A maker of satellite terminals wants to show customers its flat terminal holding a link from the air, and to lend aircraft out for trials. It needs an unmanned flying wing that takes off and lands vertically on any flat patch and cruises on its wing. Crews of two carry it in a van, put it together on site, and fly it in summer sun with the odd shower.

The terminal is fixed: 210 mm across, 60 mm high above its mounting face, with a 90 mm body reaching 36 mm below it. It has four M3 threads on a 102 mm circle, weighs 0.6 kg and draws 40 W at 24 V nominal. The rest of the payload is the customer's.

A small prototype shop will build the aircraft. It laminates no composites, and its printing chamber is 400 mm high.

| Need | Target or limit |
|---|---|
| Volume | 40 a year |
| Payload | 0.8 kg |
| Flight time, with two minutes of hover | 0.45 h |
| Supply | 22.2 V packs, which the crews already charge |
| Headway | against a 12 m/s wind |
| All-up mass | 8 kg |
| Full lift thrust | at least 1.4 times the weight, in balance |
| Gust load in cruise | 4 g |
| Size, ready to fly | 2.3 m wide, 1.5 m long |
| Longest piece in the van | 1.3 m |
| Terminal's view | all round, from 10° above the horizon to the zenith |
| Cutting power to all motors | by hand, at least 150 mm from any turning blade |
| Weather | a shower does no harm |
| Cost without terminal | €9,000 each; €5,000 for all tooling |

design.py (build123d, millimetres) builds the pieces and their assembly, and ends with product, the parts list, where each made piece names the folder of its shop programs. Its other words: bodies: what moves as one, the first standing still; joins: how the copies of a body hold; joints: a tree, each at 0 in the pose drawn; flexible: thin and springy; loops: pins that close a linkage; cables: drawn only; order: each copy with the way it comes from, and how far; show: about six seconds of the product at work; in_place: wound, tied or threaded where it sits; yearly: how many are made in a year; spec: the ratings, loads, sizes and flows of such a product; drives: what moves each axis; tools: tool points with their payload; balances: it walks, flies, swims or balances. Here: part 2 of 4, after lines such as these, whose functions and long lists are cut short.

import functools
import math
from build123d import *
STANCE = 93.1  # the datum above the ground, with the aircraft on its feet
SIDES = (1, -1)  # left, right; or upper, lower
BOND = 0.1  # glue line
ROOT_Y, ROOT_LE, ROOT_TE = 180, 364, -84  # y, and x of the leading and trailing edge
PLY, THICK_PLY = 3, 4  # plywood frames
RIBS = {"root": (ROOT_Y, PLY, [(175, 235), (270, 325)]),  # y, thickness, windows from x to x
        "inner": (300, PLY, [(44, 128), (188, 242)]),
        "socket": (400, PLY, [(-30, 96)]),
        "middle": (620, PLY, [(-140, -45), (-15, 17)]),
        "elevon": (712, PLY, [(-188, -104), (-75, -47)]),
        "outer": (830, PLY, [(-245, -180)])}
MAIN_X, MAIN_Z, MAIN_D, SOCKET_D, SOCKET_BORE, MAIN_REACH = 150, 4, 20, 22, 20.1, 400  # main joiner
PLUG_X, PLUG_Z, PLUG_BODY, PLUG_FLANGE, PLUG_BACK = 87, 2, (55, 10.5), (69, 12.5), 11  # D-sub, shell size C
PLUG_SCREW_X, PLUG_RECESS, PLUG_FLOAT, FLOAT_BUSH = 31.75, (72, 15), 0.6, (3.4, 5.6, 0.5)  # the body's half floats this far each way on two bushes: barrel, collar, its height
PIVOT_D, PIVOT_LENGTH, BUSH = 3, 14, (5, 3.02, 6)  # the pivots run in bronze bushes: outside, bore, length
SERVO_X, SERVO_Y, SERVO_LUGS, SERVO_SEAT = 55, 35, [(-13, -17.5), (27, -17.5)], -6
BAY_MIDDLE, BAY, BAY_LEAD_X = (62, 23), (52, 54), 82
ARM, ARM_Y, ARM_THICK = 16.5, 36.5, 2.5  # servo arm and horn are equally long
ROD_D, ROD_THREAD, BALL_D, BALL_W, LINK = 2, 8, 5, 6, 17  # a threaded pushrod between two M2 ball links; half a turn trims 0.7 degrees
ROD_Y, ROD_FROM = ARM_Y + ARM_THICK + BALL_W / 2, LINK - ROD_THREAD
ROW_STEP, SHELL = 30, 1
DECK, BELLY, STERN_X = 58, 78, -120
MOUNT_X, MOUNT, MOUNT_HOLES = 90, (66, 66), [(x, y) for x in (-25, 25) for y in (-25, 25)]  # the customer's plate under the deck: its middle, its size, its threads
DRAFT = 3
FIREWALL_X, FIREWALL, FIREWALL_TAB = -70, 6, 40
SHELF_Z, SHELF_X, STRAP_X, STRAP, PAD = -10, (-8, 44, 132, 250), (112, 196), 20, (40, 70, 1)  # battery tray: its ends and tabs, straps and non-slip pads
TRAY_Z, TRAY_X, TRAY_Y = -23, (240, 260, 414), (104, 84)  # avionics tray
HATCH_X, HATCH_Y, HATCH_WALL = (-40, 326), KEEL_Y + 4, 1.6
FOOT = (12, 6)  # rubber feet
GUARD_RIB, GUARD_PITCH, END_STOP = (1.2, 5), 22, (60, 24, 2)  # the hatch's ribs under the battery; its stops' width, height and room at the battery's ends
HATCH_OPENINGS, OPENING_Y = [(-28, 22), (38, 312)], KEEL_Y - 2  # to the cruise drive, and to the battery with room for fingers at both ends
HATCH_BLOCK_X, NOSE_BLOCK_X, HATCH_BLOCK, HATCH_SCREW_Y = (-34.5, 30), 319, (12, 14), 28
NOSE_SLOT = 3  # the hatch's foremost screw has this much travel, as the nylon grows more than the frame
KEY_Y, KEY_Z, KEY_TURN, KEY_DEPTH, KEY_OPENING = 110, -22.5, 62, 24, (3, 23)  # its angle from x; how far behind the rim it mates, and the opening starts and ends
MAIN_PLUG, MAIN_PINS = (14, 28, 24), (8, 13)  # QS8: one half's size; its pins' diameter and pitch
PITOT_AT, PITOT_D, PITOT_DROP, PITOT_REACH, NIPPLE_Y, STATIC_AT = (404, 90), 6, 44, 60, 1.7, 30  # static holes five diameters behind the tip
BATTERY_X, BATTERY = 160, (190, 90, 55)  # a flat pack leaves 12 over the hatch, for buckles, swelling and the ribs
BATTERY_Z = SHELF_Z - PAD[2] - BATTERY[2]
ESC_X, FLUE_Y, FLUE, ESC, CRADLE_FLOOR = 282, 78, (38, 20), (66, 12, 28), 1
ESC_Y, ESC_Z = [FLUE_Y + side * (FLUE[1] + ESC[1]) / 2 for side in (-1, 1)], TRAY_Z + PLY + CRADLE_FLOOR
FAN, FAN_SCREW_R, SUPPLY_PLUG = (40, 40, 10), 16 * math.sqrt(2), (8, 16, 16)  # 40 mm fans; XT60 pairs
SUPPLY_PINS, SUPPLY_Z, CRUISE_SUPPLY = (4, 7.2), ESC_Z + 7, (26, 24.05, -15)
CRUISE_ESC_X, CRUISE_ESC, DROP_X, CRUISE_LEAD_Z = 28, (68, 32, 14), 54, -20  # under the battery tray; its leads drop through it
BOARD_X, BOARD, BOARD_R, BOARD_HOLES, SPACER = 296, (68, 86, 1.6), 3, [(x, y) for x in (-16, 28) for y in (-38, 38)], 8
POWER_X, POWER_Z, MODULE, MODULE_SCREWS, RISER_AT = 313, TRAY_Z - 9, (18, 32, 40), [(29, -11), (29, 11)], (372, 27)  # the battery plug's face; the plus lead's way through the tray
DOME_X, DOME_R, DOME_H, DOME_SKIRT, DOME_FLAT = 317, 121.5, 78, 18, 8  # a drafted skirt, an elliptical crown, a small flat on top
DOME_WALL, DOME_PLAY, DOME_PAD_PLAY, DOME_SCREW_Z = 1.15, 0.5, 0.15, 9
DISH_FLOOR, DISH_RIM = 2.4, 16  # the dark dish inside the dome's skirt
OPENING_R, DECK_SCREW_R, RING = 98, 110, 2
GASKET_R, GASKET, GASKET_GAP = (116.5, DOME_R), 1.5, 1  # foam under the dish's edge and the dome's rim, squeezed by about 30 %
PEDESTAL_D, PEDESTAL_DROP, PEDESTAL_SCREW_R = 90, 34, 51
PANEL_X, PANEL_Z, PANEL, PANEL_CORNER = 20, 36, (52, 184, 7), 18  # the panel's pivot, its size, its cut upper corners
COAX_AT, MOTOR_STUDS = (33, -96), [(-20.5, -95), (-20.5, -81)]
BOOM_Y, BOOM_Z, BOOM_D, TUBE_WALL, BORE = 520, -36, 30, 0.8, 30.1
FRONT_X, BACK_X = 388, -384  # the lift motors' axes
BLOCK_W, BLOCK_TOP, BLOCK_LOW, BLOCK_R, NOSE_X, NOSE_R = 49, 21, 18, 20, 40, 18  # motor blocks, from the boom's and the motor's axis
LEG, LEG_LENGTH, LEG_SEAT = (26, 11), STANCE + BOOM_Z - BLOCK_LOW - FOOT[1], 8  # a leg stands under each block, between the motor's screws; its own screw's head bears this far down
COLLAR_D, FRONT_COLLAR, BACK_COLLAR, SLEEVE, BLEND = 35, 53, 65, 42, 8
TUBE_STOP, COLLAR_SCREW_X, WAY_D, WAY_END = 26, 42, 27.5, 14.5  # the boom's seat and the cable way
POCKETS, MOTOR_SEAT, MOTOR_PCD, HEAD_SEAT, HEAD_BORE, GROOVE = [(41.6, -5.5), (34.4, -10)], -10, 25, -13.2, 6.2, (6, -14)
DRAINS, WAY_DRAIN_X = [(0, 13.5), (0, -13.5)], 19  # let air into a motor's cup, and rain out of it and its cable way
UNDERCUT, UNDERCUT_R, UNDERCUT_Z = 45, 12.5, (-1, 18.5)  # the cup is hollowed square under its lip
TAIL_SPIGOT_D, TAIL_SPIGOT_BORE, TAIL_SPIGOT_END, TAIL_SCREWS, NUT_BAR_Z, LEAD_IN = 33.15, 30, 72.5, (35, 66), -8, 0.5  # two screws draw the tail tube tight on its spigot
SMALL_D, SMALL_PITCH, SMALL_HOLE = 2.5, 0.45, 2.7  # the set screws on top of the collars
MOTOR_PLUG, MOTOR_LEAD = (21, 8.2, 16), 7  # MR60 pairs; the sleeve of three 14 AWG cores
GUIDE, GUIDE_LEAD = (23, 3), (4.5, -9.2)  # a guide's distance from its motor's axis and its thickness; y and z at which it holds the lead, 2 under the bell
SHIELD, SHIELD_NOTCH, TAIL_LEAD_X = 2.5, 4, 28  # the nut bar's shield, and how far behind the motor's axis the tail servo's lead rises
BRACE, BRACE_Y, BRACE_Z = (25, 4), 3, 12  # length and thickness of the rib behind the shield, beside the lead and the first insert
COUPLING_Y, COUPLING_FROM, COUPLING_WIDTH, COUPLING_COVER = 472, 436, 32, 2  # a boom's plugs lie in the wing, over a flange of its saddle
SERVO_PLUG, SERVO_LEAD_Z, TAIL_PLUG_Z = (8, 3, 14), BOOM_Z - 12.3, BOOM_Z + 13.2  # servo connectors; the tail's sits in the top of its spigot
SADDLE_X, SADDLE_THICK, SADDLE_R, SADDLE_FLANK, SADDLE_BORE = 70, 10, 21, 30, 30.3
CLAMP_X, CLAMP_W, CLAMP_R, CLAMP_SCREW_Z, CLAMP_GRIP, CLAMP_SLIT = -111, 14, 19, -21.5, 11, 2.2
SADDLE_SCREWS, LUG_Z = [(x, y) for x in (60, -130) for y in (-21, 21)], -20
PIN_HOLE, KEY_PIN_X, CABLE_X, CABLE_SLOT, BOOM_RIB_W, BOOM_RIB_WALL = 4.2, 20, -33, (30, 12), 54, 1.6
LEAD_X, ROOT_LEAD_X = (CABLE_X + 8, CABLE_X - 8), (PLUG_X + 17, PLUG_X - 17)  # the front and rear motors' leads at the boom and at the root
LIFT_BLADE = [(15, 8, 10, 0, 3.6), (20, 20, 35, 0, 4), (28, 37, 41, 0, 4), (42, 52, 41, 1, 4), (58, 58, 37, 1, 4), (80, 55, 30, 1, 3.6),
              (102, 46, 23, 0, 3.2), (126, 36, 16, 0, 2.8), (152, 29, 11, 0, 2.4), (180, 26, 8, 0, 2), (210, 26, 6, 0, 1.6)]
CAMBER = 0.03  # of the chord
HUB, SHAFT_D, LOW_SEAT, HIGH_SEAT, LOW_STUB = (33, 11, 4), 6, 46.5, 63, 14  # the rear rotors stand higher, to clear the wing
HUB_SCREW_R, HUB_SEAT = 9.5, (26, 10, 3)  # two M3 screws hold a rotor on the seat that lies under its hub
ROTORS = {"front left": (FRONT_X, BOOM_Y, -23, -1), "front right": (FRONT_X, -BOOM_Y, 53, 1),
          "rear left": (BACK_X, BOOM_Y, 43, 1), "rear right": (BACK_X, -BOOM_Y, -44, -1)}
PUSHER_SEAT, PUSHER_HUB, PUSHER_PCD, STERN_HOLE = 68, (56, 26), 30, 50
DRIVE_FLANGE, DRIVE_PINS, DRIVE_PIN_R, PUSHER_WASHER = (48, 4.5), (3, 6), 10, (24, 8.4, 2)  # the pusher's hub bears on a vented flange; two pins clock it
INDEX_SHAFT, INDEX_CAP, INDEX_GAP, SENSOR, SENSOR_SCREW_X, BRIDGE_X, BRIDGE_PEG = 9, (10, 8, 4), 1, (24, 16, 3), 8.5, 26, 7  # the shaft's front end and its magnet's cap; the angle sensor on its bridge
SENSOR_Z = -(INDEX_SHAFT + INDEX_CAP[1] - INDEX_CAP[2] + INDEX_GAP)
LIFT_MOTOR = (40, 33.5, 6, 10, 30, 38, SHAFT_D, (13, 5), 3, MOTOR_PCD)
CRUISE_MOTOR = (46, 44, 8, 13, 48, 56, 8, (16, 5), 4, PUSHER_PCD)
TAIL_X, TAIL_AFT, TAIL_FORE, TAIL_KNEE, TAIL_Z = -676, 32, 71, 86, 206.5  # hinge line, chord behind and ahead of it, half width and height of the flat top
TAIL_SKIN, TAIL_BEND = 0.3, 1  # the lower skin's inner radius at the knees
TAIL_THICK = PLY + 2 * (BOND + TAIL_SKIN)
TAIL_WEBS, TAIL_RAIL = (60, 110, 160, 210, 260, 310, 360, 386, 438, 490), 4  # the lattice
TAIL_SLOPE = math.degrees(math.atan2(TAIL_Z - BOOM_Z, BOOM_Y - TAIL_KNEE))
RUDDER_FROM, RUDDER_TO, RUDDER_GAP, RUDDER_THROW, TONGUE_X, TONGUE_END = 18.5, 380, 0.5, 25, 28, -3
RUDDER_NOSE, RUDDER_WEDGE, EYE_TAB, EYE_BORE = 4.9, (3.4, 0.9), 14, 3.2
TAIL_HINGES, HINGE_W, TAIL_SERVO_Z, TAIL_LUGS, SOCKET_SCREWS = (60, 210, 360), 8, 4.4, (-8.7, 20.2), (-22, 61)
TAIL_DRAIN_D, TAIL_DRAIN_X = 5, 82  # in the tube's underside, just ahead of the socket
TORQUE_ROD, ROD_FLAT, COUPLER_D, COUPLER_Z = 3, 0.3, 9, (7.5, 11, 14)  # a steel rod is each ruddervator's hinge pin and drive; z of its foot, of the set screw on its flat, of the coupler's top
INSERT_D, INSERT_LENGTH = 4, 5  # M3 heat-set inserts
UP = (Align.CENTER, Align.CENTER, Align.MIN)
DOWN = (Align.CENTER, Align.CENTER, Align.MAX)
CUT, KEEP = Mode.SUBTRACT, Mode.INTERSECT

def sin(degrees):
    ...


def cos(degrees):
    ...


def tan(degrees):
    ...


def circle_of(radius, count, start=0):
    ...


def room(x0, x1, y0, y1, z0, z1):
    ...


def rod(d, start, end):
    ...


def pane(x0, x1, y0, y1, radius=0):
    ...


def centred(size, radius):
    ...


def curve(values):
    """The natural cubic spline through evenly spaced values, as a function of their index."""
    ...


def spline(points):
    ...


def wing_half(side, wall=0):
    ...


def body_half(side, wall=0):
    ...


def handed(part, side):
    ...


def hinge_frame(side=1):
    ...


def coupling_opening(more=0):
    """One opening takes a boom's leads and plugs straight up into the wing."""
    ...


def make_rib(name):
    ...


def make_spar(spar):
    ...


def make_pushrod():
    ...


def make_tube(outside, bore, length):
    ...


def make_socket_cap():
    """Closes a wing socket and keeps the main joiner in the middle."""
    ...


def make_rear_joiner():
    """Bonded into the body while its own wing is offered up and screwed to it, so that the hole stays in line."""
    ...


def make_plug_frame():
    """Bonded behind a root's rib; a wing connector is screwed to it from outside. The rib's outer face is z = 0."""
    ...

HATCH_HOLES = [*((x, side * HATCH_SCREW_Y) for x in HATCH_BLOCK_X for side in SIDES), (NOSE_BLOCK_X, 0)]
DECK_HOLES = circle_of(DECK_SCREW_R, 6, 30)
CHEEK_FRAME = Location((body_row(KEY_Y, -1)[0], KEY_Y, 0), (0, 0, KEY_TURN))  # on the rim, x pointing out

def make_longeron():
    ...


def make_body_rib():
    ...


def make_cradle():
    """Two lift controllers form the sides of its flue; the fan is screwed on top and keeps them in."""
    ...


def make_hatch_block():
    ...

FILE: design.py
def make_hatch():
    """Covers the cruise drive, and guards the battery with a grid of ribs and a stop at each end."""
    top = -BELLY - BOND
    with BuildPart() as hatch:
        add(body_half(-1, -BOND - HATCH_WALL))
        extrude(pane(*HATCH_X, -HATCH_Y, HATCH_Y, 12), 100, (0, 0, -1), mode=KEEP)
        add(body_half(-1, -BOND), mode=CUT)
        with BuildSketch(Plane.XY.offset(top)):  # a lip locates it in the aft opening
            for inset, mode in ((0.5, Mode.ADD), (2, CUT)):
                add(pane(HATCH_OPENINGS[0][0] + inset, HATCH_OPENINGS[0][1] - inset, inset - OPENING_Y, OPENING_Y - inset, 4), mode=mode)
        extrude(amount=SHELL)
        stops = BATTERY[0] + 2 * END_STOP[2]
        with Locations((BATTERY_X, 0, top - 0.5)):
            with GridLocations(GUARD_PITCH, 0, BATTERY[0] // GUARD_PITCH + 1, 1):
                Box(GUARD_RIB[0], 2 * OPENING_Y - 4, GUARD_RIB[1] + 0.5, align=UP)
            with GridLocations(0, GUARD_PITCH, 1, 3):
                Box(stops + 2, GUARD_RIB[0], GUARD_RIB[1] + 0.5, align=UP)
            with GridLocations(stops + 2, 0, 2, 1):
                Box(2, END_STOP[0], END_STOP[1], align=UP)
        for way, y in ((way, y) for way in SIDES for y in (-GUARD_PITCH, 0, GUARD_PITCH)):  # gussets behind the stops
            with BuildSketch(Plane.XZ.offset(y)):
                x = BATTERY_X + way * (stops / 2 + 1)
                Polygon(*[(x, top - 0.5), (x + way * 14, top - 0.5), (x, top + END_STOP[1] - 2)][::way], align=None)
            extrude(amount=GUARD_RIB[0] / 2, both=True)
        with Locations(*((x, y, top) for x, y in HATCH_HOLES)):
            Cylinder(1.7, 10, mode=CUT)
        with BuildSketch(Plane((NOSE_BLOCK_X, 0, top))):
            SlotCenterToCenter(NOSE_SLOT, 3.4)
        extrude(amount=5, both=True, mode=CUT)
    return hatch.part


def make_power_board():
    with BuildPart() as board:
        with BuildSketch():
            RectangleRounded(*BOARD[:2], BOARD_R)
            with Locations(*BOARD_HOLES):
                Circle(1.6, mode=CUT)
        extrude(amount=BOARD[2])
    return board.part


# ---------------------------------------------------------------- dome and antenna

def dome_form(wall=0, low=0):
    top_r = DOME_R - DOME_SKIRT * tan(DRAFT) - wall
    with BuildPart() as form:
        with BuildSketch(Plane.XZ):
            with BuildLine():
                Polyline((DOME_FLAT, DOME_H - wall), (0, DOME_H - wall), (0, low), (DOME_R - wall - low * tan(DRAFT), low), (top_r, DOME_SKIRT))
                EllipticalCenterArc((DOME_FLAT, DOME_SKIRT), top_r - DOME_FLAT, DOME_H - DOME_SKIRT - wall)
            make_face()
        revolve(axis=Axis.Z)
    return form.part


def dome_screw_places(inward=0):
    """On the dome's skirt, pointing out."""
    return [Rot(0, 0, 60 * k) * Pos(DOME_R - DOME_SCREW_Z * tan(DRAFT), 0, DOME_SCREW_Z) * Rot(0, 90 - DRAFT, 0) * Pos(0, 0, -inward) for k in range(6)]


def make_dome():
    with BuildPart() as dome:
        add(dome_form(0, GASKET_GAP))
        add(dome_form(DOME_WALL, -5), mode=CUT)
        with Locations(*dome_screw_places()):
            Cylinder(1.7, 10, mode=CUT)
    return dome.part


def make_payload_deck():
    """The dark dish that carries the antenna and the dome."""
    rim = lambda z: DOME_R - DOME_WALL - DOME_PLAY - z * tan(DRAFT)
    with BuildPart() as dish:
        with BuildSketch(Plane.XZ):
            Polygon((PEDESTAL_D / 2 + 0.3, 0), (rim(0), 0), (rim(DISH_RIM - 1), DISH_RIM - 1), (rim(DISH_RIM) - 0.6, DISH_RIM), (rim(DISH_RIM) - 1.6, DISH_RIM),
                    (rim(DISH_FLOOR) - 1.6, DISH_FLOOR), (PEDESTAL_D / 2 + 0.3, DISH_FLOOR), align=None)
        revolve(axis=Axis.Z)
        with PolarLocations(DOME_R - 4, 6):  # pads that the dome is screwed to
            Box(10, 10, DISH_RIM - 2, align=UP)
        add(dome_form(DOME_WALL + DOME_PAD_PLAY), mode=KEEP)
        add(make_ring(2 * DOME_R, 2 * GASKET_R[0] - 1, GASKET_GAP), mode=CUT)
        with Locations(*dome_screw_places(DOME_WALL + DOME_PAD_PLAY)):
            Cylinder(INSERT_D / 2, 2 * (INSERT_LENGTH + 1), mode=CUT)
        with Locations(*DECK_HOLES):  # ISO 273 coarse
            Hole(1.8)
        with Locations(*circle_of(PEDESTAL_SCREW_R, 4, 45)):
            Hole(1.7)
        with PolarLocations(78, 10):  # air for the antenna
            Hole(19)
    return dish.part


def make_deck_ring():
    with BuildPart() as ring:
        with BuildSketch():
            Circle(DECK_SCREW_R + 8)
            Circle(OPENING_R, mode=CUT)
        extrude(amount=-RING)
        with BuildSketch():  # rib
            Circle(OPENING_R + 1.5)
            Circle(OPENING_R, mode=CUT)
        extrude(amount=-10)
        with Locations(*DECK_HOLES):
            Cylinder(4.5, INSERT_LENGTH + 2.5, align=DOWN)
            Cylinder(INSERT_D / 2, INSERT_LENGTH + 1, align=DOWN, mode=CUT)
    return ring.part


def make_customer_plate():
    """Bonded under the upper shell behind the dome; its threads are blind, so that no rain comes in."""
    with BuildPart() as plate:
        with BuildSketch():
            RectangleRounded(*MOUNT, 4)
        extrude(amount=-RING)
        with Locations(*MOUNT_HOLES):
            Cylinder(4.5, INSERT_LENGTH + 2.5, align=DOWN)
            Cylinder(INSERT_D / 2, INSERT_LENGTH + 1, align=DOWN, mode=CUT)
    return plate.part


def make_ring(outside, bore, thick):
    with BuildPart() as ring:
        Cylinder(outside / 2, thick, align=UP)
        Hole(bore / 2)
    return ring.part


def make_deck_gasket():
    return make_ring(2 * GASKET_R[1], 2 * GASKET_R[0], GASKET)


def make_antenna_pedestal():
    with BuildPart() as pedestal:
        with Locations((0, 0, DISH_FLOOR)):
            Cylinder(PEDESTAL_SCREW_R + 5, 4, align=UP)
            Cylinder(PEDESTAL_D / 2, PEDESTAL_DROP + DISH_FLOOR, align=DOWN)
        fillet(pedestal.edges().sort_by(Axis.Z)[0], 4)
        with Locations(*circle_of(PEDESTAL_SCREW_R, 4, 45)):
            Hole(1.5)
        with Locations((0, 0, -15)):
            Cylinder(15.05, 30, align=UP, mode=CUT)
    return pedestal.part


def make_antenna_turntable():
    end = PANEL[1] / 2 + 0.5
    with BuildPart() as table:
        add([rod(30, (0, 0, -14.9), (0, 0, 7)), rod(210, (0, 0, 7), (0, 0, 9))])
        for side in SIDES:
            with BuildSketch(Plane.XZ.offset(side * (end + 1.5))):
                Polygon((-8, 9), (PANEL_X + 9, 9), (PANEL_X + 6, PANEL_Z), (PANEL_X - 4, PANEL_Z + 4.5), (-8, 26), align=None)
                with Locations((PANEL_X, PANEL_Z)):
                    Circle(6)
                    Circle(2.55, mode=CUT)
            extrude(amount=1.5, both=True)
        with Locations(*MOTOR_STUDS):
            Hole(1.5)
        with Locations(COAX_AT):
            Hole(2.5)
    return table.part


def make_elevation_motor():
    with BuildPart() as motor:
        with BuildSketch(Plane.XZ.offset(PANEL[1] / 2 + 8)) as case:
            add(pane(-33, -8, 9, 34))
            chamfer(case.vertices(), 4)
        extrude(amount=-24)
        add([rod(9, (-20.5, -PANEL[1] / 2 - 9.5, 21.5), (-20.5, -PANEL[1] / 2, 21.5)), room(-37, -30, -96, -86, 22, 28),
             room(-10, 4, -PANEL[1] / 2 - 6.5, -PANEL[1] / 2 - 3.5, 17, 23), rod(10, (4, -PANEL[1] / 2 - 7.5, 20), (4, -PANEL[1] / 2 - 3.5, 20))])
        add(rod(4, (4, -PANEL[1] / 2 - 8, 20), (4, -PANEL[1] / 2 - 6, 20)), mode=CUT)
        add([rod(3, (x, y, 6), (x, y, 9)) for x, y in MOTOR_STUDS])
    return motor.part


def make_antenna_panel():
    with BuildPart() as panel:
        with BuildSketch() as face:
            Rectangle(*PANEL[:2])
            chamfer(face.vertices().group_by(Axis.X)[0], PANEL_CORNER)
        extrude(amount=PANEL[2] / 2, both=True)
        add(rod(5, (0, -PANEL[1] / 2 - 4, 0), (0, PANEL[1] / 2 + 4, 0)))
    return panel.part


def make_coax_elbow():
    with BuildPart() as elbow:
        with BuildSketch():
            RegularPolygon(3.4, 6, major_radius=False)
        extrude(amount=5)
        add([rod(5, (0, 0, -3), (0, 0, 10)), room(-3, 3, -3, 3, 10, 15), rod(3.5, (0, 0, 12.5), (-4, 0, 19))])
    return elbow.part


# ---------------------------------------------------------------- booms

TUBE_ENDS = (BACK_X + TUBE_STOP, FRONT_X - TUBE_STOP)
MOTOR_HOLES = circle_of(MOTOR_PCD / 2, 4, 45)


def block_section(inset=0):
    face = pane(inset - BLOCK_W / 2, BLOCK_W / 2 - inset, inset - BLOCK_LOW, BLOCK_TOP - inset)
    return face.fillet_2d(BLOCK_R - inset, face.vertices().group_by(Axis.Y)[0])


def make_motor_block(front):
    """The motor stands in a cup; the collar is bonded on the boom and pinned by a set screw."""
    way, collar = (-1, FRONT_COLLAR) if front else (1, BACK_COLLAR)
    with BuildPart() as block:
        with BuildSketch(Plane.YZ.offset(-BLOCK_W / 2)):
            add(block_section())
        extrude(amount=BLOCK_W / 2 + (NOSE_X if front else BLOCK_W / 2))
        if front:
            fillet(block.faces().sort_by(Axis.X)[-1].edges(), NOSE_R)
        else:
            add(rod(TAIL_SPIGOT_D, (0, 0, 0), (-TAIL_SPIGOT_END, 0, 0)))
            chamfer(block.faces().sort_by(Axis.X)[0].edges(), LEAD_IN)
            with BuildSketch(mode=Mode.PRIVATE) as flare:  # the collar blends into the block
                add(pane(BLOCK_W / 2, BLOCK_W / 2 + BLEND, 0, COLLAR_D / 2 + BLEND))
                with Locations((BLOCK_W / 2 + BLEND, COLLAR_D / 2 + BLEND)):
                    Circle(BLEND, mode=CUT)
            add(revolve(flare.sketch, Axis.X, mode=Mode.PRIVATE) & Solid.extrude(Plane.YZ * block_section(), (collar, 0, 0)))
        add(rod(COLLAR_D, (0, 0, 0), (way * collar, 0, 0)))
        with Locations(Plane((way * collar, 0, 0), z_dir=(way, 0, 0))):
            CounterSinkHole(BORE / 2, BORE / 2 + LEAD_IN, collar - TUBE_STOP, 90)
            Cylinder(WAY_D / 2, collar - WAY_END, align=DOWN, mode=CUT)
        for d, floor in POCKETS:
            add(rod(d, (0, 0, floor), (0, 0, BLOCK_TOP)), mode=CUT)
        with BuildSketch(Plane.XY.offset(UNDERCUT_Z[0])):
            RectangleRounded(UNDERCUT, UNDERCUT, UNDERCUT_R)
        extrude(amount=UNDERCUT_Z[1] - UNDERCUT_Z[0], mode=CUT)
        with Locations(*((x, y, HEAD_SEAT) for x, y in MOTOR_HOLES)):
            Cylinder(HEAD_BORE / 2, 10, align=DOWN, mode=CUT)
            Cylinder(1.7, 10, mode=CUT)
        add([rod(HEAD_BORE, (x, y, MOTOR_SEAT), (x, y, -BLOCK_LOW)) for x, y in [*DRAINS, (way * WAY_DRAIN_X, 0)]], mode=CUT)
        add(rod(4, (0, 0, GROOVE[1] + 2), (0, 0, -BLOCK_LOW)), mode=CUT)  # the leg's screw
        add(rod(SMALL_D, (way * COLLAR_SCREW_X, 0, 0), (way * COLLAR_SCREW_X, 0, BLOCK_TOP)), mode=CUT)
        if not front:  # the tail servo's lead passes under the motor
            add([rod(TAIL_SPIGOT_BORE, (-WAY_END, 0, 0), (-TAIL_SPIGOT_END, 0, 0)), *(rod(3.4, (-x, 0, 0), (-x, 0, -BLOCK_LOW)) for x in TAIL_SCREWS)], mode=CUT)
            with BuildSketch(Plane.XY.offset(GROOVE[1])):
                SlotOverall(POCKETS[1][0], GROOVE[0])
            extrude(amount=MOTOR_SEAT - GROOVE[1], mode=CUT)
    return block.part


def make_leg():
    """Hangs from a motor block's underside; the foot closes the bore of its screw."""
    with BuildPart() as leg:
        with BuildSketch():
            SlotOverall(*LEG)
        extrude(amount=-LEG_LENGTH)
        add([rod(4.5, (0, 0, 0), (0, 0, -LEG_SEAT)), rod(7.4, (0, 0, -LEG_SEAT), (0, 0, -LEG_LENGTH))], mode=CUT)
    return leg.part


def make_lead_guide():
    """Shuts a block's cable way toward the spinning bell; the leads slide in its notch, so that a motor comes out with its lead. In the rear block's frame."""
    y, z = GUIDE_LEAD
    with BuildPart() as guide:
        with BuildSketch(Plane.YZ.offset(GUIDE[0])):
            Circle(WAY_D / 2 - BOND)
            add(pane(-y - MOTOR_LEAD / 2 - BOND, y + MOTOR_LEAD / 2 + BOND, -WAY_D, z + MOTOR_LEAD / 2 + BOND, MOTOR_LEAD / 2), mode=CUT)
        extrude(amount=GUIDE[1])
    return guide.part


def make_nut_bar():
    """Lies inside the spigot with two brass inserts for the tail's screws; its shield keeps the tail servo's lead off the bell. In the rear block's frame."""
    behind = GUIDE[0] + SHIELD
    with BuildPart() as bar:
        with BuildSketch(Plane.YZ.offset(-behind)):
            Circle(TAIL_SPIGOT_BORE / 2 - BOND)
        extrude(amount=SHIELD)
        chamfer(bar.faces().sort_by(Axis.X)[-1].edges(), LEAD_IN)
        with BuildSketch(Plane.YZ.offset(-behind)):
            Circle(TAIL_SPIGOT_BORE / 2 - BOND)
            add(pane(-4.5, 4.5, -TAIL_SPIGOT_BORE, NUT_BAR_Z), mode=KEEP)
        extrude(amount=behind - TAIL_SCREWS[1] - 5)
        with BuildSketch(Plane.XZ.offset(BRACE_Y)):
            Polygon((-behind, -BRACE_Z), (-behind, BRACE_Z), (-behind - BRACE[0], NUT_BAR_Z), (-behind - BRACE[0], -BRACE_Z), align=None)
        extrude(amount=BRACE[1])
        add([room(-GUIDE[0], -behind, -SHIELD_NOTCH / 2, SHIELD_NOTCH / 2, -BLOCK_LOW, MOTOR_SEAT),  # the lead is laid in from the side
             room(-behind, 5 - TAIL_SCREWS[0], -SHIELD_NOTCH / 2, TAIL_SPIGOT_BORE, -BLOCK_LOW, NUT_BAR_Z)], mode=CUT)
        with Locations(*((-x, 0, NUT_BAR_Z) for x in TAIL_SCREWS)):
            CounterBoreHole(1.7, INSERT_D / 2, INSERT_LENGTH)
    return bar.part


COLLAR_SCREWS = (FRONT_X - COLLAR_SCREW_X, BACK_X + COLLAR_SCREW_X)


def make_boom():
    with BuildPart() as boom:
        with BuildSketch(Plane.YZ.offset(TUBE_ENDS[0])):
            Circle(BOOM_D / 2)
            Circle(BOOM_D / 2 - TUBE_WALL, mode=CUT)
        extrude(amount=TUBE_ENDS[1] - TUBE_ENDS[0])
        with BuildSketch():
            with Locations((KEY_PIN_X, 0)):
                Circle(PIN_HOLE / 2)
            with Locations((CABLE_X, 0)):
                SlotOverall(*CABLE_SLOT)
            with Locations(*((x, 0) for x in COLLAR_SCREWS)):
                Circle(SMALL_HOLE / 2)
        extrude(amount=BOOM_D, mode=CUT)
    return boom.part


def make_boom_sleeve():
    with BuildPart() as sleeve:
        Cylinder(COLLAR_D / 2, SLEEVE, align=UP)
        Hole(SADDLE_BORE / 2)
        chamfer(sleeve.faces().sort_by(Axis.Z)[-1].edges(), LEAD_IN)
    return sleeve.part


def make_saddle(side):
    """A triangular plate in front, bonded on the boom; a slit clamp behind; and a hollow pylon between them that takes the leads up into the wing."""
    top, tangent = -2 - BOOM_Z, (SADDLE_R * cos(SADDLE_FLANK), -SADDLE_R * sin(SADDLE_FLANK))
    wide = tangent[0] + (top - tangent[1]) * tan(SADDLE_FLANK)
    aft = SADDLE_SCREWS[-1][0] - 5
    under_wing = lambda gap: wing_half(-1, -gap).moved(Pos(0, -BOOM_Y, -BOOM_Z))
    with BuildPart() as saddle:
        with BuildSketch(Plane.YZ.offset(SADDLE_X)):
            Circle(SADDLE_R)
            Polygon(tangent, (wide, top), (-wide, top), (-tangent[0], tangent[1]), align=None)
        extrude(amount=SADDLE_THICK)
        with BuildSketch(Plane.YZ.offset(CLAMP_X)):
            Circle(CLAMP_R)
            add([pane(-13, 13, 0, top), pane(-CLAMP_GRIP / 2, CLAMP_GRIP / 2, CLAMP_SCREW_Z - 4.5, 0, 1)])
        extrude(amount=CLAMP_W / 2, both=True)
        with BuildSketch(Plane.XY.offset(12)):
            add([pane(aft, SADDLE_X, -8, 8), Pos(CABLE_X, 0) * centred((CABLE_SLOT[0] + 24, CABLE_SLOT[1] + 10), 10)])
        extrude(amount=top - 12)
        with BuildSketch(Plane.XY.offset(LUG_Z - BOOM_Z)):
            with Locations(*((x, 0) for x, y in SADDLE_SCREWS if y > 0)):
                SlotCenterToCenter(2 * SADDLE_SCREWS[-1][1], 11, rotation=90)
        extrude(amount=top - LUG_Z + BOOM_Z)
        flange = Pos(0, -BOOM_Y) * coupling_opening(4)  # covers the wing's opening
        add(Solid.extrude(flange, (0, 0, top)) & under_wing(COUPLING_COVER))
        add(under_wing(BOND / 2), mode=CUT)
        for x, hand in zip(LEAD_X, SIDES):  # two fins carry the plugs
            add(room(CABLE_X + hand * (SERVO_PLUG[1] / 2 + BOND), x - hand * (MOTOR_PLUG[1] / 2 + BOND), COUPLING_Y - 12 - BOOM_Y, COUPLING_Y + 12 - BOOM_Y, 0, PLUG_Z + 4 - BOOM_Z) & under_wing(COUPLING_COVER))
        with Locations(Plane.YZ.offset(SADDLE_X + SADDLE_THICK)):
            CounterSinkHole(SADDLE_BORE / 2, SADDLE_BORE / 2 + LEAD_IN, 250, 90)
        add(room(CLAMP_X - CLAMP_W, CLAMP_X + CLAMP_W, -CLAMP_SLIT / 2, CLAMP_SLIT / 2, -40, 0), mode=CUT)
        add(rod(3.4, (CLAMP_X, -10, CLAMP_SCREW_Z), (CLAMP_X, 10, CLAMP_SCREW_Z)), mode=CUT)
        with BuildSketch():
            with Locations(*SADDLE_SCREWS):
                Circle(2.25)
            with Locations((KEY_PIN_X, 0)):
                Circle(PIN_HOLE / 2)
            with Locations((CABLE_X, 0)):
                SlotOverall(*CABLE_SLOT)
        extrude(amount=top, mode=CUT)
    return handed(saddle.part, side)


# ---------------------------------------------------------------- motors and rotors

def make_motor_base(motor):
    can, base, foot, _, stack_top, _, shaft, (race, width), screw, pcd = motor
    with BuildPart() as part:
        Cylinder(base / 2, foot, align=UP)
        Cylinder(race / 2 + 1.5, stack_top + 4, align=UP)
        Hole(race / 2 - 1)
        Cylinder(race / 2, 2 + width, align=UP, mode=CUT)
        with Locations((0, 0, stack_top + 4)):
            Cylinder(race / 2, width, align=DOWN, mode=CUT)
        with PolarLocations(pcd / 2, 4, 45):
            Cylinder(screw / 2, foot, align=UP, mode=CUT)
        with Locations((0, base / 2), (0, -base / 2)):  # cooling
            Cylinder(5, foot, align=UP, mode=CUT)
    return part.part


def make_stator(motor):
    can, _, _, low, high, _, _, (race, _), _, _ = motor
    with BuildPart() as stator:
        with BuildSketch(Plane.XY.offset(low)):
            Circle(can / 2 - 3.4)
            Circle(can / 2 - 4.6, mode=CUT)
            with PolarLocations(can / 2 - 4, 12, 15):
                Rectangle(3, 1.6, mode=CUT)
            Circle(race / 2 + 3)
            with PolarLocations(can / 4 - 2, 12):
                Rectangle(can / 2 - 4.5, 2.2)
            Circle(race / 2 + 1.5, mode=CUT)
        extrude(amount=high - low)
    return stator.part


def make_windings(motor):
    can, _, _, low, high, _, _, (race, _), _, _ = motor
    inner, outer = race / 2 + 3.05, can / 2 - 5.1
    with BuildPart() as windings:
        with BuildSketch(Plane.YZ.offset(inner)):
            with Locations((0, (low + high) / 2)):
                SlotOverall(high - low + 5, 4.6, rotation=90)
                Rectangle(2.2, high - low, mode=CUT)
        coil = extrude(amount=outer - inner, mode=Mode.PRIVATE)
        with PolarLocations(0, 12):
            add(coil)
        with Locations((0, 0, low - 2.8)):  # the star point joins the coils
            add(make_ring(2 * inner + 3, 2 * inner - 1, 1.2))
    return windings.part


def make_bell(motor, seat, end):
    """Can, fourteen magnets, spoked cap and shaft; the propeller bears at seat, and the shaft ends at end."""
    can, _, foot, low, high, top, shaft, _, _, _ = motor
    with BuildPart() as bell:
        with BuildSketch(Plane.XZ):
            add(pane(can / 2 - 1.3, can / 2, foot + 0.5, top))
            add([pane(can / 2 - 2.6, can / 2, top - 3, top), pane(0, shaft / 2 + 2.5, high + 4.1, top + 7.5), pane(0, shaft / 2 - 0.02, 0.6, top)])
            add([pane(0, shaft / 2 + 1, top, seat), pane(0, shaft / 2 + 1.5, 1.2, 1.9), pane(0, shaft / 2, seat, end)])
        revolve(axis=Axis.Z)
        with BuildSketch(Plane.XZ):
            Polygon((shaft / 2, top + 3.5), (can / 2 - 1.5, top - 3), (can / 2 - 1.5, top), (shaft / 2, top + 7), align=None)
        spoke = extrude(amount=1.8, both=True, mode=Mode.PRIVATE)
        with PolarLocations(0, 5, 18):
            add(spoke)
        with BuildSketch(Plane.XY.offset(low)):
            with PolarLocations(can / 2 - 2.1, 14):
                Rectangle(2, can / 6.5)
        extrude(amount=high - low)
    return bell.part


def make_lift_bell(seat, stub):
    with BuildPart() as bell:
        add(make_bell(LIFT_MOTOR, seat, seat + stub))
        with BuildSketch(Plane.XY.offset(seat)):
            SlotOverall(*HUB_SEAT[:2])
        extrude(amount=-HUB_SEAT[2])
        with Locations((0, 0, seat)), PolarLocations(HUB_SCREW_R, 2):
            Cylinder(1.5, HUB_SEAT[2] + 2, align=DOWN, mode=CUT)
    return bell.part


def make_cruise_bell():
    """Its shaft runs through the base, and carries the index magnet ahead of the firewall."""
    with BuildPart() as bell:
        add([make_bell(CRUISE_MOTOR, PUSHER_SEAT, PUSHER_SEAT + PUSHER_HUB[1] + 13), rod(CRUISE_MOTOR[6] - 0.04, (0, 0, -INDEX_SHAFT), (0, 0, 1))])
        with BuildSketch(Plane.XY.offset(PUSHER_SEAT)):
            Circle(DRIVE_FLANGE[0] / 2)
            with PolarLocations(DRIVE_FLANGE[0] / 2 - 4.5, 10, 18):
                Circle(2.5, mode=CUT)
        extrude(amount=-DRIVE_FLANGE[1])
        with Locations((0, 0, PUSHER_SEAT)), PolarLocations(DRIVE_PIN_R, 2):
            Cylinder(DRIVE_PINS[0] / 2, DRIVE_PINS[1], align=UP)
    return bell.part


def make_index_magnet():
    """Magnetised across, in an aluminium cap."""
    with BuildPart() as cap:
        with Locations((0, 0, SENSOR_Z + INDEX_GAP)):
            Cylinder(INDEX_CAP[0] / 2, INDEX_CAP[1], align=UP)
        add(rod(CRUISE_MOTOR[6], (0, 0, -INDEX_SHAFT), (0, 0, 0)), mode=CUT)
    return cap.part


def make_angle_sensor():
    with BuildPart() as sensor:
        add(make_case(SENSOR))
        with PolarLocations(SENSOR_SCREW_X, 2):
            Hole(1.2)
    return sensor.part


def blade(rows, hand, thrust, camber):
    """thrust: 1 if it pulls toward +z, -1 if it pushes toward -z; the thick edge leads."""
    columns, sections = [curve(column) for column in zip(*rows)], []
    for k in range(2 * len(rows) - 1):
        r, chord, angle, rise, thick = (column(k / 2) for column in columns)
        along, up = Vector(0, hand * cos(angle), sin(angle)), Vector(0, -hand * sin(angle), cos(angle))
        points = [Vector(r, 0, rise) + along * (chord / 2 * cos(a)) + up * (thick / 2 * sin(a) * (1 + 0.35 * thrust * cos(a)) + camber * chord * sin(a) ** 2) for a in range(0, 361, 30)]
        sections.append(Wire([spline(points[:7]), spline(points[6:])]))
    return Solid.make_loft(sections)


def make_propeller(rows, hand, hub, shaft, thrust=1):
    """hub: (length, width, height) of a bar, or (diameter, height) of a drum. Beside the bore lie two holes for screws or drive pins."""
    bar = len(hub) == 3
    with BuildPart() as propeller:
        with BuildSketch():
            if bar:
                RectangleRounded(*hub[:2], 3)
            else:
                Circle(hub[0] / 2)
        extrude(amount=hub[-1])
        if not bar:
            fillet(propeller.edges().filter_by(GeomType.CIRCLE), 3)
        with Locations((0, 0, hub[-1] / 2)), PolarLocations(0, 2):
            add(blade(rows, hand, thrust, CAMBER * thrust))
        Hole(shaft / 2 + 0.02)
        with PolarLocations(HUB_SCREW_R if bar else DRIVE_PIN_R, 2):
            Hole(1.55)
    return propeller.part


# ---------------------------------------------------------------- tail

TAIL_TUBE_END = BACK_X - BLOCK_W / 2 - TAIL_X
TAIL_TUBE_HOLES = {SMALL_HOLE: SOCKET_SCREWS, 3.4: [BACK_X - x - TAIL_X for x in TAIL_SCREWS], TAIL_DRAIN_D: [TAIL_DRAIN_X]}
TAIL_EDGE = RUDDER_NOSE / 2 + RUDDER_GAP
ROD_TOP = RUDDER_TO - 2
TAIL_PANEL = (BOOM_Y - TAIL_KNEE) / cos(TAIL_SLOPE)  # from a boom's axis to the knee
KNEE_R = TAIL_BEND + TAIL_THICK / 2
KNEE_SETBACK = KNEE_R * tan(TAIL_SLOPE / 2)


def tail_frame(side):
    return Plane((TAIL_X, side * BOOM_Y, BOOM_Z), (1, 0, 0), (0, -side * cos(TAIL_SLOPE), sin(TAIL_SLOPE))).location


def below(side, x, depth):
    """Straight under the boom's axis, in a panel's frame."""
    return x, -side * depth * cos(TAIL_SLOPE), -depth * sin(TAIL_SLOPE)


def tail_notches():
    """Cut from each sloping panel: x from, to; along the panel from, to."""
    return [(-TAIL_AFT - 1, TAIL_EDGE, TONGUE_END - 1, RUDDER_TO), (-TAIL_AFT - 1, TONGUE_X, TONGUE_END - 1, RUDDER_FROM)]

def make_tail_skin(side):
    """Runs unbroken over both knees; side: 1 the upper one, -1 the lower."""
    out = side * (TAIL_THICK - TAIL_SKIN) / 2
    foot = (BOOM_Y - TONGUE_END * cos(TAIL_SLOPE) + out * sin(TAIL_SLOPE), BOOM_Z - TAIL_Z + TONGUE_END * sin(TAIL_SLOPE) + out * cos(TAIL_SLOPE))
    knee = TAIL_KNEE + out * tan(TAIL_SLOPE / 2)
    with BuildPart() as skin:
        with BuildSketch(Plane.YZ.offset(-TAIL_AFT)):
            with BuildLine():
                FilletPolyline((-foot[0], foot[1]), (-knee, out), (knee, out), foot, radius=KNEE_R + out)
            trace(line_width=TAIL_SKIN)
        extrude(amount=TAIL_AFT + TAIL_FORE, dir=(1, 0, 0))
        for hand in SIDES:
            with Locations(Pos(-TAIL_X, 0, -TAIL_Z) * tail_frame(hand)):
                add([room(x0, x1, -PLY, PLY, z0, z1) for x0, x1, z0, z1 in tail_notches()], mode=CUT)
    return skin.part


def lattice(x0, y0, y1):
    """One bay's windows, from x0 to the leading edge."""
    count = round((TAIL_FORE - x0) / 34)
    pitch = (TAIL_FORE - x0 - TAIL_RAIL) / count
    return [pane(x0 + TAIL_RAIL + k * pitch, x0 + (k + 1) * pitch, y0, y1, 3) for k in range(count)]


def make_tail_core():
    """One sloping panel's; y runs up the panel."""
    web = lambda y: (HINGE_W * (y in TAIL_HINGES) + TAIL_RAIL * (1 + (y in TAIL_HINGES))) / 2
    with BuildPart() as core:
        with BuildSketch():
            add(pane(-TAIL_AFT, TAIL_FORE, TONGUE_END, TAIL_PANEL - KNEE_SETBACK))
            add([pane(*notch) for notch in tail_notches()], mode=CUT)
            add([pane(0, EYE_TAB + BOND, y - HINGE_W / 2 - BOND, y + HINGE_W / 2 + BOND) for y in TAIL_HINGES], mode=CUT)
            for y0, y1 in zip(TAIL_WEBS, TAIL_WEBS[1:]):
                add(lattice(-TAIL_AFT if y0 > RUDDER_TO else TAIL_EDGE, y0 + web(y0), y1 - web(y1)), mode=CUT)
        extrude(amount=PLY)
    return core.part


def make_tail_top_core():
    half = TAIL_KNEE - KNEE_SETBACK
    bay = (2 * half - 12) / 3
    with BuildPart() as core:
        with BuildSketch():
            add(pane(-TAIL_AFT, TAIL_FORE, -half, half))
            for y in (-bay, 0, bay):
                add(lattice(-TAIL_AFT, y - (bay - TAIL_RAIL) / 2, y + (bay - TAIL_RAIL) / 2), mode=CUT)
        extrude(amount=PLY)
    return core.part


def make_ruddervator():
    """A thin wedge on the torque rod; glue is run in through the slots in its nose."""
    nose, edge = (thick / 2 for thick in RUDDER_WEDGE)
    with BuildPart() as rudder:
        with BuildSketch(Plane.XY.offset(RUDDER_FROM)):
            Circle(RUDDER_NOSE / 2)
            Polygon((0, nose), (-TAIL_AFT, edge), (-TAIL_AFT, -edge), (0, -nose), align=None)
            Circle((TORQUE_ROD + BOND) / 2, mode=CUT)
        extrude(amount=RUDDER_TO - RUDDER_FROM - RUDDER_GAP)
        with Locations(*((0, 0, z) for z in TAIL_HINGES)):
            Box(RUDDER_NOSE + 2 * RUDDER_GAP, 2 * PLY, HINGE_W + 0.6, mode=CUT)
        with Locations(*((RUDDER_NOSE / 2, 0, z + k * 50) for z in TAIL_HINGES[:2] for k in (1, 2))):
            Box(RUDDER_NOSE, 2, 12, mode=CUT)
    return rudder.part


def make_torque_rod():
    with BuildPart() as shaft:
        add(rod(TORQUE_ROD, (0, 0, COUPLER_Z[0]), (0, 0, ROD_TOP)))
        add(room(-TORQUE_ROD, TORQUE_ROD, TORQUE_ROD / 2 - ROD_FLAT, TORQUE_ROD, 0, COUPLER_Z[2]), mode=CUT)
    return shaft.part


def make_hinge_eye():
    """Its tab is bonded between the tail's skins."""
    with BuildPart() as eye:
        with BuildSketch():
            Circle(RUDDER_NOSE / 2)
            add(pane(0, EYE_TAB, -PLY / 2, PLY / 2))
            Circle(EYE_BORE / 2, mode=CUT)
        extrude(amount=HINGE_W / 2, both=True)
    return eye.part


def make_tail_socket():
    """Closes the boom, takes the tail's tongue and houses the servo."""
    outside, slot = COLLAR_D / 2, TAIL_THICK / 2 + 0.15
    plug, front = outside - TUBE_WALL - 0.25, TAIL_FORE + 7
    with BuildPart() as socket:
        add(rod(COLLAR_D, (-TAIL_AFT - 3, 0, 0), (-TAIL_AFT, 0, 0)))
        fillet(socket.faces().sort_by(Axis.X)[0].edges(), 2.5)
        add(rod(2 * plug, (-TAIL_AFT, 0, 0), (front, 0, 0)))
        chamfer(socket.faces().sort_by(Axis.X)[-1].edges(), LEAD_IN)
        add(room(-TAIL_AFT, TONGUE_X - 1, -TAIL_THICK / 2, TAIL_THICK / 2, 0, outside - 0.2))  # key in the tube's slot
        for start, web in ((2 - TAIL_AFT, 5.9), (TONGUE_X - 2, slot + 1.5)):
            with BuildSketch(Plane.YZ.offset(start)):
                Circle(plug - 1.1)
                Rectangle(2 * web, COLLAR_D, mode=CUT)
            extrude(amount=front - start, mode=CUT)
        add(rod(COUPLER_D + 3.4, (0, 0, TAIL_SERVO_Z - 2.8), (0, 0, COUPLER_Z[2] + 0.6)))
        for x, side in ((x, side) for x in SOCKET_SCREWS for side in SIDES):  # bosses for either hand, so that both sockets are alike
            add(rod(5, below(side, x, 3), below(side, x, plug - 0.5)))
            add(rod(1.7, below(side, x, 9), below(side, x, outside)), mode=CUT)
        add([room(TONGUE_X - BOND, TAIL_FORE + BOND, -slot, slot, TONGUE_END - BOND, outside), room(-6.2, 17.7, -4.15, 4.15, -outside, TAIL_SERVO_Z),
             room(TAIL_LUGS[0] - 3, TAIL_LUGS[1] + 3, -4.15, 4.15, -outside, TAIL_SERVO_Z - 2.8), room(0, front, -slot, slot, -outside, -7.5),
             rod(COUPLER_D + 0.8, (0, 0, -outside), (0, 0, COUPLER_Z[2] + 0.5)), rod(TORQUE_ROD + 1, (0, 0, 0), (0, 0, outside)),
             rod(4, (0, 0, COUPLER_Z[1]), (0, outside, COUPLER_Z[1])), *(rod(1.7, (x, 0, 0), (x, 0, 9)) for x in TAIL_LUGS)], mode=CUT)
    return socket.part


def tail_slot():
    """Lets the tail and the torque rod out of the tube."""
    half = TAIL_THICK / 2 + 0.3
    return pane(-TAIL_AFT - 6, TAIL_FORE + 1.8, -half, half, 1.6)


def make_tail_tube(side):
    with BuildPart() as tube:
        with BuildSketch(Plane.YZ.offset(-TAIL_AFT)):
            Circle(COLLAR_D / 2)
            Circle(COLLAR_D / 2 - TUBE_WALL, mode=CUT)
        extrude(amount=TAIL_AFT + TAIL_TUBE_END)
        extrude(tail_slot(), COLLAR_D, (0, 0, 1), mode=CUT)
        add([rod(d, (x, 0, 0), below(side, x, COLLAR_D)) for d, places in TAIL_TUBE_HOLES.items() for x in places], mode=CUT)
    return tube.part


# ---------------------------------------------------------------- bought parts

def make_wing_servo():
    with BuildPart() as servo:
        add(room(-8, 22, -35, 0, -5, 5))
        fillet(servo.edges().filter_by(Axis.Y), 1)
        with BuildSketch():
            with Locations((7, SERVO_LUGS[0][1])):
                SlotOverall(48, 8)
        extrude(amount=1, both=True)
        with Locations(*SERVO_LUGS):
            Hole(1.25)
        add(rod(5.1, (0, -4, 0), (0, 0, 0)), mode=CUT)
    return servo.part


def make_servo_arm():
    with BuildPart() as arm:
        add(rod(5, (0, -3.95, 0), (0, ARM_Y - SERVO_Y, 0)))
        with BuildSketch(Plane.XZ.offset(SERVO_Y - ARM_Y)):
            Circle(4)
            Polygon((-3.9, 0), (-2.6, -ARM), (2.6, -ARM), (3.9, 0), align=None)
            with Locations((0, -ARM)):
                Circle(2.6)
                Circle(ROD_D / 2 + 0.05, mode=CUT)
        extrude(amount=-ARM_THICK)
    return arm.part


def make_tail_servo():
    with BuildPart() as servo:
        add([room(-6, 17.5, -4, 4, -16.8, 0), room(TAIL_LUGS[0] - 2.5, TAIL_LUGS[1] + 2.5, -4, 4, -4, -2.8)])
        with Locations(*((x, 0) for x in TAIL_LUGS)):
            Hole(1.2)
        Cylinder(2, 3, align=DOWN, mode=CUT)
    return servo.part


def make_tail_servo_output():
    """The spline with its shaft coupler, which is drawn as one with it"""
    foot, screw, top = (z - TAIL_SERVO_Z for z in COUPLER_Z)
    with BuildPart() as output:
        add([rod(3.9, (0, 0, -2.95), (0, 0, 0.6)), rod(COUPLER_D, (0, 0, 0.6), (0, 0, top))])
        add([rod(TORQUE_ROD + 0.02, (0, 0, foot), (0, 0, top)), rod(3, (0, 0, screw), (0, COUPLER_D, screw))], mode=CUT)
    return output.part


def make_link_ball():
    with BuildPart() as ball:
        Sphere(BALL_D / 2, rotation=(90, 0, 0))
        add(rod(3.6, (0, -BALL_W / 2, 0), (0, BALL_W / 2, 0)))
        add(rod(ROD_D + 0.05, (0, -BALL_W, 0), (0, BALL_W, 0)), mode=CUT)
    return ball.part


def make_link_eye():
    with BuildPart() as eye:
        add([rod(BALL_D + 3, (0, -1.5, 0), (0, 1.5, 0)), rod(4.4, (3.2, 0, 0), (LINK, 0, 0))])
        Sphere(BALL_D / 2 + 0.01, rotation=(90, 0, 0), mode=CUT)
        add(rod(ROD_D, (ROD_FROM - 2, 0, 0), (LINK, 0, 0)), mode=CUT)
    return eye.part


def make_grommet():
    with BuildPart() as grommet:
        with BuildSketch():
            SlotOverall(*(size - BOND for size in CABLE_SLOT))
            SlotOverall(*(size - 2 for size in CABLE_SLOT), mode=CUT)
        extrude(amount=8.5)
    return grommet.part


def make_standoff():
    with BuildPart() as standoff:
        with BuildSketch():
            RegularPolygon(2.75, 6, major_radius=False)
            Circle(1.5, mode=CUT)
        extrude(amount=SPACER)
    return standoff.part


def make_case(size, radius=2, fins=0):
    """A boxed unit standing on z = 0; fins run along its longer side."""
    with BuildPart() as case:
        with BuildSketch():
            RectangleRounded(*size[:2], radius)
        extrude(amount=size[2])
        if fins:
            long_x = size[0] > size[1]
            with Locations((0, 0, size[2])), GridLocations(3.5, 3.5, *((1, fins) if long_x else (fins, 1))):
                Box(*((size[0] / 2, 2) if long_x else (2, size[1] / 2)), 3, align=DOWN, mode=CUT)
    return case.part


def make_lift_controller():
    with BuildPart() as case:
        add(make_case(ESC))
        with Locations((0, ESC[1] / 2)), GridLocations(3.5, 0, 10, 1):
            Box(2, 6, ESC[2], align=UP, mode=CUT)
    return case.part


def make_fan():
    """Frame and impeller are drawn as one"""
    with BuildPart() as fan:
        add(make_case(FAN, 4))
        Hole(FAN[0] / 2 - 1)
        Cylinder(9, FAN[2] - 1, align=UP)
        with Locations((0, 0, FAN[2] / 2 - 0.5)), PolarLocations(13.8, 7):
            Box(11.4, 8, 0.8, rotation=(35, 0, 0))
        with PolarLocations(FAN_SCREW_R, 4, 45):
            Hole(1.7)
    return fan.part


def make_airspeed_sensor():
    with BuildPart() as sensor:
        add(make_case((20, 18, 8)))
        with Locations(*((0, side * NIPPLE_Y, 8) for side in SIDES)):  # total and static pressure
            Cylinder(1.1, 4, align=UP)
            Cylinder(0.6, 4, align=UP, mode=CUT)
    return sensor.part


def make_flight_controller():
    with BuildPart() as pilot:
        add(make_case((54, 39, 17), 4))
        with Locations((0, 0, 17)), GridLocations(8, 20, 6, 2):  # keyed sockets
            Box(5, 12, 1, align=DOWN, mode=CUT)
    return pilot.part


def make_positioning_receiver():
    with BuildPart() as puck:
        Cylinder(25, 14, align=UP)
        fillet(puck.edges().sort_by(Axis.Z)[-1], 5)
    return puck.part


def make_wing_connector(male):
    """Mating face at z = 0. The pins' tips find the floating half; the seven signal pins are drawn as one"""
    with BuildPart() as connector:
        Box(*PLUG_BODY, PLY + PLUG_BACK, align=DOWN)
        with Locations((0, 0, -PLY)):
            Box(*PLUG_FLANGE, 1, align=DOWN)
        with GridLocations(7, 0, 7, 1):
            if male:
                Cylinder(1.8, 6, align=UP)
            else:
                CounterSinkHole(1.85, 2.6, 7, 90)
        if male:
            chamfer(connector.edges().group_by(Axis.Z)[-1], 0.8)
        with PolarLocations(PLUG_SCREW_X, 2):
            Hole(1.2 if male else FLOAT_BUSH[0] / 2 + PLUG_FLOAT)
    return connector.part


def make_float_bush():
    barrel, collar, tall = FLOAT_BUSH
    with BuildPart() as bush:
        Cylinder(collar / 2, tall, align=UP)
        Cylinder(barrel / 2, 1 + BOND / 2, align=DOWN)
        Hole(1.2)
    return bush.part


def make_plug(size, male, pins=MAIN_PINS):
    """Half of a keyed two-pole power connector, mating at z = 0."""
    with BuildPart() as plug:
        with BuildSketch() as body:
            Rectangle(*size[:2])
            chamfer(body.vertices().group_by(Axis.Y)[-1], 2)
        extrude(amount=-size[2])
        with GridLocations(0, pins[1], 1, 2):
            Cylinder(pins[0] / 2, 9, align=UP if male else DOWN, mode=Mode.ADD if male else CUT)
    return plug.part


def make_power_module():
    with BuildPart() as module:
        add(make_plug(MODULE, True))
        add([rod(3, (-MODULE[0] / 2, y, -x), (5 - MODULE[0] / 2, y, -x)) for x, y in MODULE_SCREWS], mode=CUT)
    return module.part


def make_arming_key():
    with BuildPart() as key:
        add(make_plug(MAIN_PLUG, True))
        with BuildSketch(Plane.YZ):  # the loop of cable, moulded in as a grip
            with Locations((0, -MAIN_PLUG[2] - 8)):
                RectangleRounded(MAIN_PLUG[1] - 4, 26, 9)
                with Locations((0, -1)):
                    Circle(5, mode=CUT)
        extrude(amount=4, both=True)
    return key.part


def make_line_plug(size, male):
    """Half of a keyed three-pole connector, mating at z = 0."""
    width, thick, length = size
    with BuildPart() as plug:
        with BuildSketch():
            SlotOverall(width, thick)
            with Locations((width / 2, thick / 2)):
                Rectangle(thick / 2, thick, rotation=45, mode=CUT)
        extrude(amount=-length)
        with GridLocations(0.3 * width, 0, 3, 1):
            Cylinder(thick / 5, length / 2, align=UP if male else DOWN, mode=Mode.ADD if male else CUT)
    return plug.part


def make_strap():
    top = SHELF_Z + PLY
    with BuildPart() as strap:
        with BuildSketch(Plane.YZ):
            add(pane(-BATTERY[1] / 2 - 1, BATTERY[1] / 2 + 1, BATTERY_Z - 1, top + 1, 1))
            add(pane(-BATTERY[1] / 2, BATTERY[1] / 2, BATTERY_Z, top), mode=CUT)
        extrude(amount=STRAP / 2, both=True)
    return strap.part


def make_pitot():
    """One bore opens at the tip, the other through two static holes; each ends in a nipple."""
    def bore(d, y, top, reach):
        path = FilletPolyline((0, y, top), (0, y, -PITOT_DROP), (reach, y, -PITOT_DROP), radius=8).wire()
        return Solid.sweep(Face(Wire.make_circle(d / 2, Plane((0, y, top)))), path)
    tube, total, static = bore(PITOT_D, 0, 6, PITOT_REACH), bore(1.2, -NIPPLE_Y, 10, PITOT_REACH), bore(1.2, NIPPLE_Y, 10, PITOT_REACH - STATIC_AT + 2)
    with BuildPart() as pitot:
        add([tube, *(rod(2.2, (0, side * NIPPLE_Y, 5), (0, side * NIPPLE_Y, 10)) for side in SIDES)])
        add([total, static, rod(1, (PITOT_REACH - STATIC_AT, NIPPLE_Y, -PITOT_DROP - PITOT_D), (PITOT_REACH - STATIC_AT, NIPPLE_Y, PITOT_D - PITOT_DROP))], mode=CUT)
        add(rod(PITOT_D - 1.2, (PITOT_REACH - 4, 0, -PITOT_DROP), (PITOT_REACH, 0, -PITOT_DROP)), mode=CUT)
    return pitot.part


def make_thumb_screw():
    """The washer that keeps it in the hatch and its nylon locking patch are not drawn"""
    with BuildPart() as screw:
        Cylinder(1.5, 8, align=DOWN)
        Cylinder(5, 3, align=UP)
        with PolarLocations(5.4, 12):
            Cylinder(0.8, 3, align=UP, mode=CUT)
    return screw.part


def make_foot():
    with BuildPart() as foot:
        Cone(FOOT[0] / 2 - 1, FOOT[0] / 2, FOOT[1], align=DOWN)
    return foot.part


def make_screw(d, length, head_d, head_h, key, domed=False):
    with BuildPart() as screw:
        Cylinder(d / 2, length, align=DOWN)
        if domed:
            with BuildSketch(Plane.XZ):
                with BuildLine():
                    Polyline((0.24 * head_d, head_h), (0, head_h), (0, 0), (head_d / 2, 0), (head_d / 2, 0.25))
                    SagittaArc((head_d / 2, 0.25), (0.24 * head_d, head_h), -0.2)
                make_face()
            revolve(axis=Axis.Z)
        elif head_h:
            Cylinder(head_d / 2, head_h, align=UP)
        with BuildSketch(Plane.XY.offset(head_h)):
            RegularPolygon(key / 2, 6, major_radius=False)
        extrude(amount=-d / 3, mode=CUT)
    return screw.part


def make_lock_nut(d, flats, hexagon, tall):
    with BuildPart() as nut:
        with BuildSketch():
            RegularPolygon(flats / 2, 6, major_radius=False)
        extrude(amount=hexagon)
        Cylinder(0.45 * flats, tall, align=UP)
        Hole(d / 2)
    return nut.part


def make_insert(d, length):
    with BuildPart() as insert:
        Cylinder(d / 2 + 0.5, length, align=DOWN)
        Hole(d / 2)
    return insert.part


def make_pin(d, length):
    with BuildPart() as pin:
        Cylinder(d / 2, length, align=UP)
        chamfer(pin.edges().filter_by(GeomType.CIRCLE), d / 10)
    return pin.part


# ---------------------------------------------------------------- places

def at(x, y, z, way=(0, 0, 1), x_way=None):
    return Plane(origin=(x, y, z + STANCE), x_dir=x_way or ((0, 1, 0) if way[0] else (1, 0, 0)), z_dir=way).location


def across(y, thick, side):
    """For a flat piece that stands along the aircraft, from y outboard."""
    return at(0, side * y + thick * (side > 0), 0, (0, -1, 0), (1, 0, 0))


def athwart(x):
    return at(x, 0, 0, (1, 0, 0), (0, 1, 0))


def on_hinge(side, x=0, y=0, z=0):
    return DATUM * hinge_frame(side) * Pos(x, side * y, z)


def on_tail(side, x=0, z=0):
    return DATUM * tail_frame(side) * Pos(x, 0, z)


def on_motor(x, y, turn=0, z=0):
    return at(x, y, BOOM_Z + MOTOR_SEAT + z) * Rot(0, 0, turn)


DATUM = Pos(0, 0, STANCE)
FLIP = Rot(180, 0, 0)
ON_DECK = at(DOME_X, 0, DECK + BOND)
ON_PUSHER = at(FIREWALL_X, 0, 0, (-1, 0, 0), (0, 1, 0))
TRAY_TOP = TRAY_Z + PLY
ON_CHEEK = DATUM * CHEEK_FRAME * Pos(-KEY_DEPTH, 0, KEY_Z)
ESC_AFT, ESC_FORE, ESC_MIDDLE, FAN_Z = ESC_X - ESC[0] / 2, ESC_X + ESC[0] / 2, ESC_Z + ESC[2] / 2, ESC_Z + ESC[2]
SENSOR_PLUG_AT = (6, -(CRUISE_ESC[1] + SERVO_PLUG[1] + BOND) / 2, -17)
BAY_PLUG_Y = BAY_MIDDLE[1] - (BAY[1] - SERVO_PLUG[1] - BOND) / 2
CRUISE_PLUG_X, TAIL_PLUG_X = CRUISE_ESC_X - CRUISE_ESC[0] / 2 - MOTOR_PLUG[2], BACK_X - TAIL_SPIGOT_END
FRONT_ROTORS, BACK_ROTORS = list(ROTORS.values())[:2], list(ROTORS.values())[2:]
LINK_ENDS = [(s, x) for s in SIDES for x in (0, SERVO_X)]
turned = lambda side: Rot(90 - 90 * side, 0, 0)

if __name__ == "__main__":
    rib = {name: make_rib(name) for name in RIBS}
    main_spar, rear_spar, longeron, body_rib, hatch_block = make_spar("main"), make_spar("rear"), make_longeron(), make_body_rib(), make_hatch_block()
    boom, sleeve, front_block, rear_block, leg = make_boom(), make_boom_sleeve(), make_motor_block(True), make_motor_block(False), make_leg()
    pushrod, ruddervator, tail_socket, tail_core, torque_rod, hinge_eye = make_pushrod(), make_ruddervator(), make_tail_socket(), make_tail_core(), make_torque_rod(), make_hinge_eye()
    rear_joiner, plug_frame, cradle, lead_guide, nut_bar = make_rear_joiner(), make_plug_frame(), make_cradle(), make_lead_guide(), make_nut_bar()
    wing_socket, socket_cap = make_tube(SOCKET_D, SOCKET_BORE, MAIN_REACH + PLY - ROOT_Y), make_socket_cap()
    lift_base, lift_stator, lift_windings = make_motor_base(LIFT_MOTOR), make_stator(LIFT_MOTOR), make_windings(LIFT_MOTOR)
    front_bell, rear_bell = make_lift_bell(LOW_SEAT, LOW_STUB), make_lift_bell(HIGH_SEAT, HUB[2] - 0.2)
    lift_bearing, cruise_bearing = make_ring(13, SHAFT_D, 5), make_ring(16, 8, 5)
    rotor = {hand: make_propeller(LIFT_BLADE, hand, HUB, SHAFT_D) for hand in SIDES}
    rotor_places = [(hand, on_motor(x, y, turn, LOW_SEAT if x > 0 else HIGH_SEAT)) for x, y, turn, hand in ROTORS.values()]
    wing_servo, servo_arm, tail_servo, tail_output = make_wing_servo(), make_servo_arm(), make_tail_servo(), make_tail_servo_output()
    strap, pad, esc, fan, foot, thumb_screw = make_strap(), make_case(PAD, 4), make_lift_controller(), make_fan(), make_foot(), make_thumb_screw()
    wing_plug, root_socket, float_bush = make_wing_connector(True), make_wing_connector(False), make_float_bush()
    motor_screw, saddle_screw, clamp_screw = make_screw(3, 8, 5.5, 3, 2.5), make_screw(4, 20, 7, 4, 3), make_screw(3, 16, 5.5, 3, 2.5)
    wing_screw, firewall_screw, link_screw, fan_screw = make_screw(3, 25, 5.5, 3, 2.5), make_screw(4, 12, 7, 4, 3), make_screw(2, 12, 3.8, 2, 1.5), make_screw(2.9, 16, 5.5, 2.4, 1.8, True)
    button = {length: make_screw(3, length, 5.7, 1.65, 2, True) for length in (6, 8, 10)}
    tapping = {length: make_screw(2.2, length, 4.2, 1.8, 1.3, True) for length in (6.5, 9.5, 13)}
    collar_screw, coupler_screw = make_screw(SMALL_D, 4, SMALL_D, 0, 1.3), make_screw(3, 3, 3, 0, 1.5)
    link_ball, link_eye, link_nut = make_link_ball(), make_link_eye(), make_lock_nut(2, 4, 1.6, 2.2)
    lock_nut, insert, saddle_insert = make_lock_nut(3, 5.5, 2.4, 4), make_insert(3, INSERT_LENGTH), make_insert(4, 6)
    pivot, key_pin, bush, grommet = make_pin(PIVOT_D, PIVOT_LENGTH), make_pin(4, 8), make_ring(*BUSH), make_grommet()
    standoff, damper, washer = make_standoff(), make_ring(9, 3, 4), make_ring(9, 4.3, 0.8)
    supply_plug, supply_socket = (make_plug(SUPPLY_PLUG, male, SUPPLY_PINS) for male in (True, False))
    motor_plug, motor_socket, servo_plug, servo_socket = (make_line_plug(size, male) for size in (MOTOR_PLUG, SERVO_PLUG) for male in (True, False))
    # Each in-line connector's place; its z points from the socket, on the supply's side, to the plug.
    motor_couplings = [*(at(x, s * COUPLING_Y, PLUG_Z, (0, s, 0), (0, 0, 1)) for x in LEAD_X for s in SIDES), at(CRUISE_PLUG_X, 0, CRUISE_LEAD_Z, (-1, 0, 0)),
                       *(at(ESC_AFT - MOTOR_PLUG[2], s * y, ESC_MIDDLE, (-1, 0, 0), (0, 0, 1)) for s in SIDES for y in ESC_Y)]
